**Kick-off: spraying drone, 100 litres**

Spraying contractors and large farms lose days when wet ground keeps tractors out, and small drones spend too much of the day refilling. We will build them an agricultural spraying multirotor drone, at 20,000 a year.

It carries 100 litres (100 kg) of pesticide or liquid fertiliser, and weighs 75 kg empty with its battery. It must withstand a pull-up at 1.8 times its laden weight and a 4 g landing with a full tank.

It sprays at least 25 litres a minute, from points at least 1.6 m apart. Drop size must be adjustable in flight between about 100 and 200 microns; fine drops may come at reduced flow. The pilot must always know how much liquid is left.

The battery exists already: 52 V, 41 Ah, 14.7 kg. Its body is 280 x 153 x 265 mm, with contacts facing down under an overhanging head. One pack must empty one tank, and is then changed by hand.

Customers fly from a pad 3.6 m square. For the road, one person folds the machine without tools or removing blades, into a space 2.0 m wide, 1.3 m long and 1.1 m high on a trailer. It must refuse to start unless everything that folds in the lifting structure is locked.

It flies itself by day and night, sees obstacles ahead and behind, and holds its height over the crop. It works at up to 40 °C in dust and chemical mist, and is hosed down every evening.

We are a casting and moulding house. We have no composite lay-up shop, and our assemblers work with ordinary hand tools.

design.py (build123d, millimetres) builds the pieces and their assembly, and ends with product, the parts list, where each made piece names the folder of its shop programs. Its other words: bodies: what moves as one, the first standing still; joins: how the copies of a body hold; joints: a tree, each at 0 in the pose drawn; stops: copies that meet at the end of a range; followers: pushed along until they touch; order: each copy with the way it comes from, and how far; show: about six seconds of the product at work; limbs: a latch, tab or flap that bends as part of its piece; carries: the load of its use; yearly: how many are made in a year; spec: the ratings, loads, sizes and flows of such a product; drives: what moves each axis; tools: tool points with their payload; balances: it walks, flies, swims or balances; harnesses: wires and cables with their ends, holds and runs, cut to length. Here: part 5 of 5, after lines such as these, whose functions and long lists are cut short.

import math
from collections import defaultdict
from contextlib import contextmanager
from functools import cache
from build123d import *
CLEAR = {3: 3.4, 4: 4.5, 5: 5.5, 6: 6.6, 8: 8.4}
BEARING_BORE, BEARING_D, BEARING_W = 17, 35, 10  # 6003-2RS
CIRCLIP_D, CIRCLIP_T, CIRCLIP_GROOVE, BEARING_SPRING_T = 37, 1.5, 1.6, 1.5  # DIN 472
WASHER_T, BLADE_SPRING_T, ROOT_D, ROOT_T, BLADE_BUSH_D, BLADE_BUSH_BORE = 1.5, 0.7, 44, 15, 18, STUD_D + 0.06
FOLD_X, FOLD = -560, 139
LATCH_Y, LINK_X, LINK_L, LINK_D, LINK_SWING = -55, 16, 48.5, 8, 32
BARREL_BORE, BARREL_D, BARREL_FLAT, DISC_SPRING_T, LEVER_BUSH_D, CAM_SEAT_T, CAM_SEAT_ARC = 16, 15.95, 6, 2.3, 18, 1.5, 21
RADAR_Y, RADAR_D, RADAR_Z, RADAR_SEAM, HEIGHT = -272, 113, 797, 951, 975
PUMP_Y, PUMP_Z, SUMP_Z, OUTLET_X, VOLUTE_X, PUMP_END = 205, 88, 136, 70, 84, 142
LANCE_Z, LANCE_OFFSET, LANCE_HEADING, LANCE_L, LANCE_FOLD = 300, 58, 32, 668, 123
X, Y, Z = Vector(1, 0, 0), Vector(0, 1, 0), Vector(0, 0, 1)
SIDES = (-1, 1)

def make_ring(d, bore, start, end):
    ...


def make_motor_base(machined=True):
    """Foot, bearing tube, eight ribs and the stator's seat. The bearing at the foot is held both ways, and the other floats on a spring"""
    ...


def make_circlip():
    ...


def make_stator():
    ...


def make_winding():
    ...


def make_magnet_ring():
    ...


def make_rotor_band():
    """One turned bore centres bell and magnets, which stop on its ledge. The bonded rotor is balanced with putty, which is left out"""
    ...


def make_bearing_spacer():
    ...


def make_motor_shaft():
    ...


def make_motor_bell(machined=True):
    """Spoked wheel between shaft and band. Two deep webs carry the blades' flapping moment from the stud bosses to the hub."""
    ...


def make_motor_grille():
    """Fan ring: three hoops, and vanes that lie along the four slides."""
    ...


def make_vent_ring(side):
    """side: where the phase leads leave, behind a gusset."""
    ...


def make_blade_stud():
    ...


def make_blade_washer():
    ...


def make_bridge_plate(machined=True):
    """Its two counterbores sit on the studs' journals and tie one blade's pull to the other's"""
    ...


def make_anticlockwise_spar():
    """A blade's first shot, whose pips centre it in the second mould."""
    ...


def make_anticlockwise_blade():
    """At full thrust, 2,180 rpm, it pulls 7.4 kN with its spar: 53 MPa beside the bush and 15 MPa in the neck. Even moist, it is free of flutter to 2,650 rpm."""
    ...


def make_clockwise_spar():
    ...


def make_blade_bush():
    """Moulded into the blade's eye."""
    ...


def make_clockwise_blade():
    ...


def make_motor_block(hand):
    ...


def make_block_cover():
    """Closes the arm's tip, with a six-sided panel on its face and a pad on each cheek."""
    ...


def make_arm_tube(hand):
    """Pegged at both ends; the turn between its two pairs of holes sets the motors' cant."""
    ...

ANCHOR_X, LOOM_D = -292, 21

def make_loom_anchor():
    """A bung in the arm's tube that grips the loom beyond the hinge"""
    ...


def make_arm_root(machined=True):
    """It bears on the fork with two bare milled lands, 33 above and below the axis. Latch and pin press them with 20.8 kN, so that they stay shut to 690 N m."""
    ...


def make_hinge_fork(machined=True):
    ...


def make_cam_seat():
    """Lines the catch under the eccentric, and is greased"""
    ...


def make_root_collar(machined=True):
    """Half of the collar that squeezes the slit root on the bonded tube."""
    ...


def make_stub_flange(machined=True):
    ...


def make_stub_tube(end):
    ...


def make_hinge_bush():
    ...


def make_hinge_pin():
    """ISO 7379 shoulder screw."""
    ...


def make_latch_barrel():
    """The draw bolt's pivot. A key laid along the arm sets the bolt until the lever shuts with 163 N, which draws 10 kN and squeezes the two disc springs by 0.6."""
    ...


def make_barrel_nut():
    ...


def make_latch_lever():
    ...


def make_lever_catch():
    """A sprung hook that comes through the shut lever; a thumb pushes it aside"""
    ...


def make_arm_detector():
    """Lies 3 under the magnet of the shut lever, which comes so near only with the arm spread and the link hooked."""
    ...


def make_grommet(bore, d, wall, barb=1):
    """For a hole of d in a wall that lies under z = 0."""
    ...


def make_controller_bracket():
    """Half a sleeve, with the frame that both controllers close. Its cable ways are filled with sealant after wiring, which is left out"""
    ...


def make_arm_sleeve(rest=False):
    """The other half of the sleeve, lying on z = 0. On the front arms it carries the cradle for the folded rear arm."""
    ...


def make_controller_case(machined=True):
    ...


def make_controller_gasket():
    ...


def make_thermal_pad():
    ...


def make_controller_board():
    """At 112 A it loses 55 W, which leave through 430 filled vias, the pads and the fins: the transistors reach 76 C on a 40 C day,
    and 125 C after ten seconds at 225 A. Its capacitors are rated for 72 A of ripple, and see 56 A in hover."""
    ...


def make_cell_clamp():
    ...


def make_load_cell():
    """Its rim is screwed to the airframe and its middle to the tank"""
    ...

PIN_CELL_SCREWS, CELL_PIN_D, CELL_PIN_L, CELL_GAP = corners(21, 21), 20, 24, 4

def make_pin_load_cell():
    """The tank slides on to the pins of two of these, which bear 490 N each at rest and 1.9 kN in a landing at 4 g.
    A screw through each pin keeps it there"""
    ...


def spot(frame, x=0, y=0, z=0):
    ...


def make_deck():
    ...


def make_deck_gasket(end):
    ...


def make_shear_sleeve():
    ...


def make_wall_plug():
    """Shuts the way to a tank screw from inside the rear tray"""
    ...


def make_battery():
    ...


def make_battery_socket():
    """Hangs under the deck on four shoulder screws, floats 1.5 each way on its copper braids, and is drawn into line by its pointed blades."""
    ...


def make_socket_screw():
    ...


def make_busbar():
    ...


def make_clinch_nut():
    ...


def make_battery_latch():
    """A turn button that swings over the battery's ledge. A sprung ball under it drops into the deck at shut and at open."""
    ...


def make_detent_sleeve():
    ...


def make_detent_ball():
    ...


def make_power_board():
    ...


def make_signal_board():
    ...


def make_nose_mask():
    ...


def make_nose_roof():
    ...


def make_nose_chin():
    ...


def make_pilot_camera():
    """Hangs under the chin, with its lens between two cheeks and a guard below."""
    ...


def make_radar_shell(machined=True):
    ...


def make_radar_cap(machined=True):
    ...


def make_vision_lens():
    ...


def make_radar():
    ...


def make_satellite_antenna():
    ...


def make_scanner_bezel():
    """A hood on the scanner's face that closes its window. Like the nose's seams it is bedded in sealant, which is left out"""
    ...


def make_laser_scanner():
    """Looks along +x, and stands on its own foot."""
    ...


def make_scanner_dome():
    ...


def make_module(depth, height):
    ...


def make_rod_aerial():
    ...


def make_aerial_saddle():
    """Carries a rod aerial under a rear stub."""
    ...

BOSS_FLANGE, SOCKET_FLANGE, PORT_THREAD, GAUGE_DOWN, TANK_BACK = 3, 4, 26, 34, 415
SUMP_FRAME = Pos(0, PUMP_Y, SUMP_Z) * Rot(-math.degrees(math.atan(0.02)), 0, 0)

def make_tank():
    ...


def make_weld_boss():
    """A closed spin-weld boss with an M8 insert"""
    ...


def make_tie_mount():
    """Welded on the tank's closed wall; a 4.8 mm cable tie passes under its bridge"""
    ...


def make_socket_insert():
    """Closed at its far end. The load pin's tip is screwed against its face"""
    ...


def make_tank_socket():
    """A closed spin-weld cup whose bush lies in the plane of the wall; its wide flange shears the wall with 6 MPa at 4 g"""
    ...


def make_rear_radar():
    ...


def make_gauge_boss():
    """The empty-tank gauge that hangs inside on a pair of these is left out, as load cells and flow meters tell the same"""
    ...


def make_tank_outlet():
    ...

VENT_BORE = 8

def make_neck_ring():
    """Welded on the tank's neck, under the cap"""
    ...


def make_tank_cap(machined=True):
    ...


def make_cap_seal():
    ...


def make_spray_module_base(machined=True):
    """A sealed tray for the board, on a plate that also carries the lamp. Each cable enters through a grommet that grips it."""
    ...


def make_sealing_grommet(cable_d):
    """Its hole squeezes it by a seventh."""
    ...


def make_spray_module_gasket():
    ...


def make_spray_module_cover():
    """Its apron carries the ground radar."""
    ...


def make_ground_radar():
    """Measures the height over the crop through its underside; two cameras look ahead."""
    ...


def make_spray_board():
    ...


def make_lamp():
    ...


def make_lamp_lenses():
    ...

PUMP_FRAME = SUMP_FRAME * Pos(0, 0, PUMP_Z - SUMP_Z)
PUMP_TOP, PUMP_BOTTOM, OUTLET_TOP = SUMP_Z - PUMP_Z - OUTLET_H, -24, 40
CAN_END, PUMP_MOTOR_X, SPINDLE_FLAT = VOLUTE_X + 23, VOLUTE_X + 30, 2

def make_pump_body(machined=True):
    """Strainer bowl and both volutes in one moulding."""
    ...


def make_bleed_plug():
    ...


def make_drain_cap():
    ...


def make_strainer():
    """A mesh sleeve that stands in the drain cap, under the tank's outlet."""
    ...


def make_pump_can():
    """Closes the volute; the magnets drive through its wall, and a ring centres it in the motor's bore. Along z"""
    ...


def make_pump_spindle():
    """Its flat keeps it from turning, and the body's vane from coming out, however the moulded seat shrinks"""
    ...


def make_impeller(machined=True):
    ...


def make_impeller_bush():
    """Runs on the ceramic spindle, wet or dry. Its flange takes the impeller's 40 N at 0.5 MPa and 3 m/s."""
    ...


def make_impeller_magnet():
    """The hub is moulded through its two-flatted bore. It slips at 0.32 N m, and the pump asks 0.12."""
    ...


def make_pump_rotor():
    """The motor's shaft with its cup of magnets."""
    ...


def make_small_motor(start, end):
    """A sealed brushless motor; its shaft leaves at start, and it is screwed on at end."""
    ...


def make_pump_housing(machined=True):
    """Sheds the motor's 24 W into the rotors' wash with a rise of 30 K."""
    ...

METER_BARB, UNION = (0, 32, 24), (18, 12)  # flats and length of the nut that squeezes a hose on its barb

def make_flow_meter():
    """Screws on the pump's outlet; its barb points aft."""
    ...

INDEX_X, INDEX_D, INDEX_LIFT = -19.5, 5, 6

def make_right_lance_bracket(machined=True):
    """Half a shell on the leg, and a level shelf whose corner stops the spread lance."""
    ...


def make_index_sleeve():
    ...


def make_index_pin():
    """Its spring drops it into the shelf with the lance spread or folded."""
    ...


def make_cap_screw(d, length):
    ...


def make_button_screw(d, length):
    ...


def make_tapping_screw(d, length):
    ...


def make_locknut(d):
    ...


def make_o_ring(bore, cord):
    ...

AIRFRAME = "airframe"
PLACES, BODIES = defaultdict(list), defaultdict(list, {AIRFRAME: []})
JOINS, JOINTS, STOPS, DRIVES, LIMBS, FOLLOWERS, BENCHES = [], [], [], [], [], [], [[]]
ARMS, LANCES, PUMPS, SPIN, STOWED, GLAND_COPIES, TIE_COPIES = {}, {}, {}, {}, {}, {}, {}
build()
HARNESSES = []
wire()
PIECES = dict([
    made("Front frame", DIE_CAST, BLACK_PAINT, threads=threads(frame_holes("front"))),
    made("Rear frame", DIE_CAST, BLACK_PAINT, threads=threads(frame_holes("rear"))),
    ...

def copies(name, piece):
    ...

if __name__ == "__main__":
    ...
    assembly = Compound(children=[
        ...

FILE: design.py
        *copies("Lance pivot", make_cap_screw(8, 25)),  # Lance pivot
        *copies("Index sleeve", make_index_sleeve()),  # Index sleeve
        *copies("Index pin", make_index_pin()),  # Index pin
        *copies("Right lance bracket", make_right_lance_bracket()),  # Right lance bracket
        *copies("Cell clamp", make_cell_clamp()),  # Cell clamp
        *copies("Pin load cell", make_pin_load_cell()),  # Pin load cell
        *copies("Button screw M4x20", make_button_screw(4, 20)),  # Button screw M4x20
        *copies("Tank", make_tank()),  # Tank
        *copies("Weld boss", make_weld_boss()),  # Weld boss
        *copies("Gauge boss", make_gauge_boss()),  # Gauge boss
        *copies("Tie mount", make_tie_mount()),  # Tie mount
        *copies("Socket insert", make_socket_insert()),  # Socket insert
        *copies("Tank socket", make_tank_socket()),  # Tank socket
        *copies("Tank bush", make_ring(32.3, CELL_PIN_D, -SOCKET_FLANGE, 12)),  # Tank bush
        *copies("Rear radar", make_rear_radar()),  # Rear radar
        *copies("Load cell", make_load_cell()),  # Load cell
        *copies("Cap screw M8x16", make_cap_screw(8, 16)),  # Cap screw M8x16
        *copies("Tank outlet", make_tank_outlet()),  # Tank outlet
        *copies("Neck ring", make_neck_ring()),  # Neck ring
        *copies("Pump body", make_pump_body()),  # Pump body
        *copies("Outlet O-ring", make_o_ring(26, 2)),  # Outlet O-ring
        *copies("Pump O-ring", make_o_ring(48, 2)),  # Pump O-ring
        *copies("Pump can", make_pump_can()),  # Pump can
        *copies("Impeller magnet", make_impeller_magnet()),  # Impeller magnet
        *copies("Impeller", make_impeller()),  # Impeller
        *copies("Impeller bush", make_impeller_bush()),  # Impeller bush
        *copies("Pump spindle", make_pump_spindle()),  # Pump spindle
        *copies("Pump housing", make_pump_housing()),  # Pump housing
        *copies("Pump motor", make_small_motor(PUMP_MOTOR_X, PUMP_END - 2.5)),  # Pump motor
        *copies("Pump rotor", make_pump_rotor()),  # Pump rotor
        *copies("Cap screw M4x16", make_cap_screw(4, 16)),  # Cap screw M4x16
        *copies("Bleed plug", make_bleed_plug()),  # Bleed plug
        *copies("Flow meter", make_flow_meter()),  # Flow meter
        *copies("Cap screw M4x12", make_cap_screw(4, 12)),  # Cap screw M4x12
        *copies("Strainer", make_strainer()),  # Strainer
        *copies("Drain seal", make_ring(32, PORT_THREAD, 0, 3)),  # Drain seal
        *copies("Drain cap", make_drain_cap()),  # Drain cap
        *copies("Spray module base", make_spray_module_base()),  # Spray module base
        *copies("Lamp", make_lamp()),  # Lamp
        *copies("Lamp lenses", make_lamp_lenses()),  # Lamp lenses
        *copies("Button screw M4x10", make_button_screw(4, 10)),  # Button screw M4x10
        *copies("Spray board", make_spray_board()),  # Spray board
        *copies("Sealing grommet 8", make_sealing_grommet(4)),  # Sealing grommet 8
        *copies("Sealing grommet 10", make_sealing_grommet(5.7)),  # Sealing grommet 10
        *copies("Sealing grommet 14", make_sealing_grommet(10)),  # Sealing grommet 14
        *copies("Tapping screw 2.9x9.5", make_tapping_screw(2.9, 9.5)),  # Tapping screw 2.9x9.5
        *copies("Tank cap", make_tank_cap()),  # Tank cap
        *copies("Cap seal", make_cap_seal()),  # Cap seal
        *copies("Cap vent", make_grommet(VENT_BORE, 12, 3)),  # Cap vent
        *copies("Cap screw M6x40", make_cap_screw(6, 40)),  # Cap screw M6x40
        *copies("Wall plug", make_wall_plug()),  # Wall plug
        *copies("Button screw M4x12", make_button_screw(4, 12)),  # Button screw M4x12
        *copies("Power board", make_power_board()),  # Power board
        *copies("Busbar", make_busbar()),  # Busbar
        *copies("Signal board", make_signal_board()),  # Signal board
        *copies("Avionics module", make_module(50, 26)),  # Avionics module
        *copies("Radio module", make_module(36, 18)),  # Radio module
        *copies("Laser scanner", make_laser_scanner()),  # Laser scanner
        *copies("Scanner dome", make_scanner_dome()),  # Scanner dome
        *copies("Button screw M3x6", make_button_screw(3, 6)),  # Button screw M3x6
        *copies("Loom grommet", make_grommet(LOOM_D, 25, 7.8)),  # Loom grommet
        *copies("Detector grommet", make_grommet(5.5, 8, 6.9)),  # Detector grommet
        *copies("Stub flange", make_stub_flange()),  # Stub flange
        *copies("Front stub tube", make_stub_tube("front")),  # Front stub tube
        *copies("Button screw M5x8", make_button_screw(5, 8)),  # Button screw M5x8
        *copies("Cap screw M6x25", make_cap_screw(6, 25)),  # Cap screw M6x25
        *copies("Locknut M6", make_locknut(6)),  # Locknut M6
        *copies("Hinge fork", make_hinge_fork()),  # Hinge fork
        *copies("Cam seat", make_cam_seat()),  # Cam seat
        *copies("Lever catch", make_lever_catch()),  # Lever catch
        *copies("Arm detector", make_arm_detector()),  # Arm detector
        *copies("Button screw M3x16", make_button_screw(3, 16)),  # Button screw M3x16
        *copies("Arm root", make_arm_root()),  # Arm root
        *copies("Hinge bush", make_hinge_bush()),  # Hinge bush
        *copies("Arm tube A", make_arm_tube(1)),  # Arm tube A
        *copies("Arm tube B", make_arm_tube(-1)),  # Arm tube B
        *copies("Root collar", make_root_collar()),  # Root collar
        *copies("Cap screw M5x20", make_cap_screw(5, 20)),  # Cap screw M5x20
        *copies("Motor block B", make_motor_block(-1)),  # Motor block B
        *copies("Loom anchor", make_loom_anchor()),  # Loom anchor
        *copies("Button screw M6x16", make_button_screw(6, 16)),  # Button screw M6x16
        *copies("Block cover", make_block_cover()),  # Block cover
        *copies("Latch barrel", make_latch_barrel()),  # Latch barrel
        *copies("Disc spring", make_ring(18, CLEAR[8], 0, DISC_SPRING_T)),  # Disc spring
        *copies("Cap screw M8x70", make_cap_screw(LINK_D, 70)),  # Cap screw M8x70
        *copies("Hinge pin", make_hinge_pin()),  # Hinge pin
        *copies("Locknut M10", make_locknut(10)),  # Locknut M10
        *copies("Latch lever", make_latch_lever()),  # Latch lever
        *copies("Lever bush", make_ring(LEVER_BUSH_D + 0.03, BARREL_BORE, -20, 0)),  # Lever bush
        *copies("Lever magnet", make_ring(6, 0, 0, 3)),  # Lever magnet
        *copies("Barrel nut", make_barrel_nut()),  # Barrel nut
        *copies("Controller bracket", make_controller_bracket()),  # Controller bracket
        *copies("Arm sleeve with cradle", make_arm_sleeve(rest=True)),  # Arm sleeve with cradle
        *copies("Tapping screw 3.9x13", make_tapping_screw(3.9, 13)),  # Tapping screw 3.9x13
        *copies("Vent ring A", make_vent_ring(1)),  # Vent ring A
        *copies("Vent ring B", make_vent_ring(-1)),  # Vent ring B
        *copies("Motor base", make_motor_base()),  # Motor base
        *copies("Bearing outer ring", make_ring(BEARING_D, 23, 0, BEARING_W)),  # Bearing outer ring
        *copies("Bearing inner ring", make_ring(22.8, BEARING_BORE, 0, BEARING_W)),  # Bearing inner ring
        *copies("Bearing circlip", make_circlip()),  # Bearing circlip
        *copies("Motor shaft", make_motor_shaft()),  # Motor shaft
        *copies("Bearing spacer", make_bearing_spacer()),  # Bearing spacer
        *copies("Bearing spring", make_ring(34.5, 29, 0, BEARING_SPRING_T)),  # Bearing spring
        *copies("Stator core", make_stator()),  # Stator core
        *copies("Stator winding", make_winding()),  # Stator winding
        *copies("Motor bell", make_motor_bell()),  # Motor bell
        *copies("Rotor band", make_rotor_band()),  # Rotor band
        *copies("Magnet ring", make_magnet_ring()),  # Magnet ring
        *copies("Blade stud", make_blade_stud()),  # Blade stud
        *copies("Motor grille", make_motor_grille()),  # Motor grille
        *copies("Shaft washer", make_ring(24, 13, 0, 2.5)),  # Shaft washer
        *copies("Locknut M12", make_locknut(12)),  # Locknut M12
        *copies("Motor block A", make_motor_block(1)),  # Motor block A
        *copies("Rear stub tube", make_stub_tube("rear")),  # Rear stub tube
        *copies("Arm sleeve", make_arm_sleeve()),  # Arm sleeve
        *copies("Nose chin", make_nose_chin()),  # Nose chin
        *copies("Pilot camera", make_pilot_camera()),  # Pilot camera
        *copies("Tapping screw 2.9x13", make_tapping_screw(2.9, 13)),  # Tapping screw 2.9x13
        *copies("Rod aerial", make_rod_aerial()),  # Rod aerial
        *copies("Aerial saddle", make_aerial_saddle()),  # Aerial saddle
        *copies("Controller gasket", make_controller_gasket()),  # Controller gasket
        *copies("Controller case", make_controller_case()),  # Controller case
        *copies("Thermal pad", make_thermal_pad()),  # Thermal pad
        *copies("Controller board", make_controller_board()),  # Controller board
        *copies("Cap screw M4x70", make_cap_screw(4, 70)),  # Cap screw M4x70
        *copies("Spray module cover", make_spray_module_cover()),  # Spray module cover
        *copies("Spray module gasket", make_spray_module_gasket()),  # Spray module gasket
        *copies("Ground radar", make_ground_radar()),  # Ground radar
        *copies("Tapping screw 2.9x8", make_tapping_screw(2.9, 8)),  # Tapping screw 2.9x8
        *copies("Button screw M6x10", make_button_screw(6, 10)),  # Button screw M6x10
        *copies("Battery socket", make_battery_socket()),  # Battery socket
        *copies("Front deck gasket", make_deck_gasket("front")),  # Front deck gasket
        *copies("Rear deck gasket", make_deck_gasket("rear")),  # Rear deck gasket
        *copies("Deck", make_deck()),  # Deck
        *copies("Clinch nut", make_clinch_nut()),  # Clinch nut
        *copies("Shear sleeve", make_shear_sleeve()),  # Shear sleeve
        *copies("Deck washer", make_ring(12, 6.4, 0, 1.6)),  # Deck washer
        *copies("Button screw M6x25", make_button_screw(6, 25)),  # Button screw M6x25
        *copies("Socket screw", make_socket_screw()),  # Socket screw
        *copies("Nose mask", make_nose_mask()),  # Nose mask
        *copies("Scanner bezel", make_scanner_bezel()),  # Scanner bezel
        *copies("Cap screw M3x25", make_cap_screw(3, 25)),  # Cap screw M3x25
        *copies("Nose roof", make_nose_roof()),  # Nose roof
        *copies("Radar", make_radar()),  # Radar
        *copies("Radar shell", make_radar_shell()),  # Radar shell
        *copies("Radar cap", make_radar_cap()),  # Radar cap
        *copies("Vision lens", make_vision_lens()),  # Vision lens
        *copies("Satellite antenna", make_satellite_antenna()),  # Satellite antenna
        *copies("Blade washer", make_blade_washer()),  # Blade washer
        *copies("Blade bush", make_blade_bush()),  # Blade bush
        *copies("Anticlockwise blade", make_anticlockwise_blade()),  # Anticlockwise blade
        *copies("Blade spring", make_ring(24, 13, 0, BLADE_SPRING_T)),  # Blade spring
        *copies("Bridge plate", make_bridge_plate()),  # Bridge plate
        *copies("Clockwise blade", make_clockwise_blade()),  # Clockwise blade
        *copies("Anticlockwise spar", make_anticlockwise_spar()),  # Anticlockwise spar
        *copies("Clockwise spar", make_clockwise_spar()),  # Clockwise spar
        *copies("Battery", make_battery()),  # Battery
        *copies("Battery latch", make_battery_latch()),  # Battery latch
        *copies("Detent sleeve", make_detent_sleeve()),  # Detent sleeve
        *copies("Detent ball", make_detent_ball()),  # Detent ball
        *copies("Wave washer", make_ring(11, 5.3, 0, 0.5)),  # Wave washer
        *copies("Button screw M5x12", make_button_screw(5, 12)),  # Button screw M5x12
    ])

FOLDED = {**{arm["body"]: FOLD for arm in ARMS.values()}, **{lance["body"]: LANCE_FOLD for lance in LANCES.values()}}
LOCKS = [f"{lance['body']} lock" for lance in LANCES.values()]
OPENED = [{joint: angle for arm in ARMS.values() for joint, angle in arm["open"].items() if joint.endswith(kind)} for kind in ("catch", "lever", "link")]
product = {
    "name": "Coaxial spraying drone, 100 litres",
    "yearly": 20000,
    "pieces": PIECES,
    "bodies": BODIES,
    "joins": JOINS,
    "joints": sorted(JOINTS, key=lambda joint: (joint["on"] != AIRFRAME, not joint["on"].endswith(("arm", "lance")))),
    "stops": STOPS,
    "limbs": LIMBS,
    "followers": FOLLOWERS,
    "drives": DRIVES,
    "tools": [{"on": "Tank-1", "at": (0, 135, 410), "payload_kg": 100}],
    "carries": [{"on": ["Tank-1"], "newtons": 1000}],
    "balances": True,
    "harnesses": HARNESSES,
    "order": BENCHES[0],
    "show": [
        {"light": True, "seconds": 0.2},
        {"move": {joint: way * 1080 + STOWED.get(joint, 0) for joint, way in SPIN.items()}, "seconds": 3, "steady": True},
        {"move": {joint: angle for joint, angle in STOWED.items() if joint not in SPIN}, "seconds": 0.8},
        *({"move": move, "seconds": 0.3} for move in OPENED),
        {"move": dict.fromkeys(LOCKS, INDEX_LIFT), "seconds": 0.2},
        {"move": {joint: angle for joint, angle in FOLDED.items() if not joint.startswith("rear")}, "seconds": 1},
        {"move": FOLDED | dict.fromkeys(LOCKS, 0), "seconds": 1},
    ],
    "spec": {"grams": 75000, "size": [None, None, HEIGHT], "volts": 52,
             "loads": [{"on": "Motor block A-1", "newtons": 770, "way": tuple(Z)}],  # an arm's share of 1.8 times the laden weight
             # each flow goes on from the meter through its hose to the disc
             "flows": [{"of": "water", "bar": 1, "bore": 6, "in": tuple(spot(SUMP_FRAME, 0, 0, -8)),
                        "out": tuple(spot(PUMP_FRAME, side * OUTLET_X, METER_BARB[1] - 2, OUTLET_TOP + METER_BARB[2]))} for side in SIDES]},
}
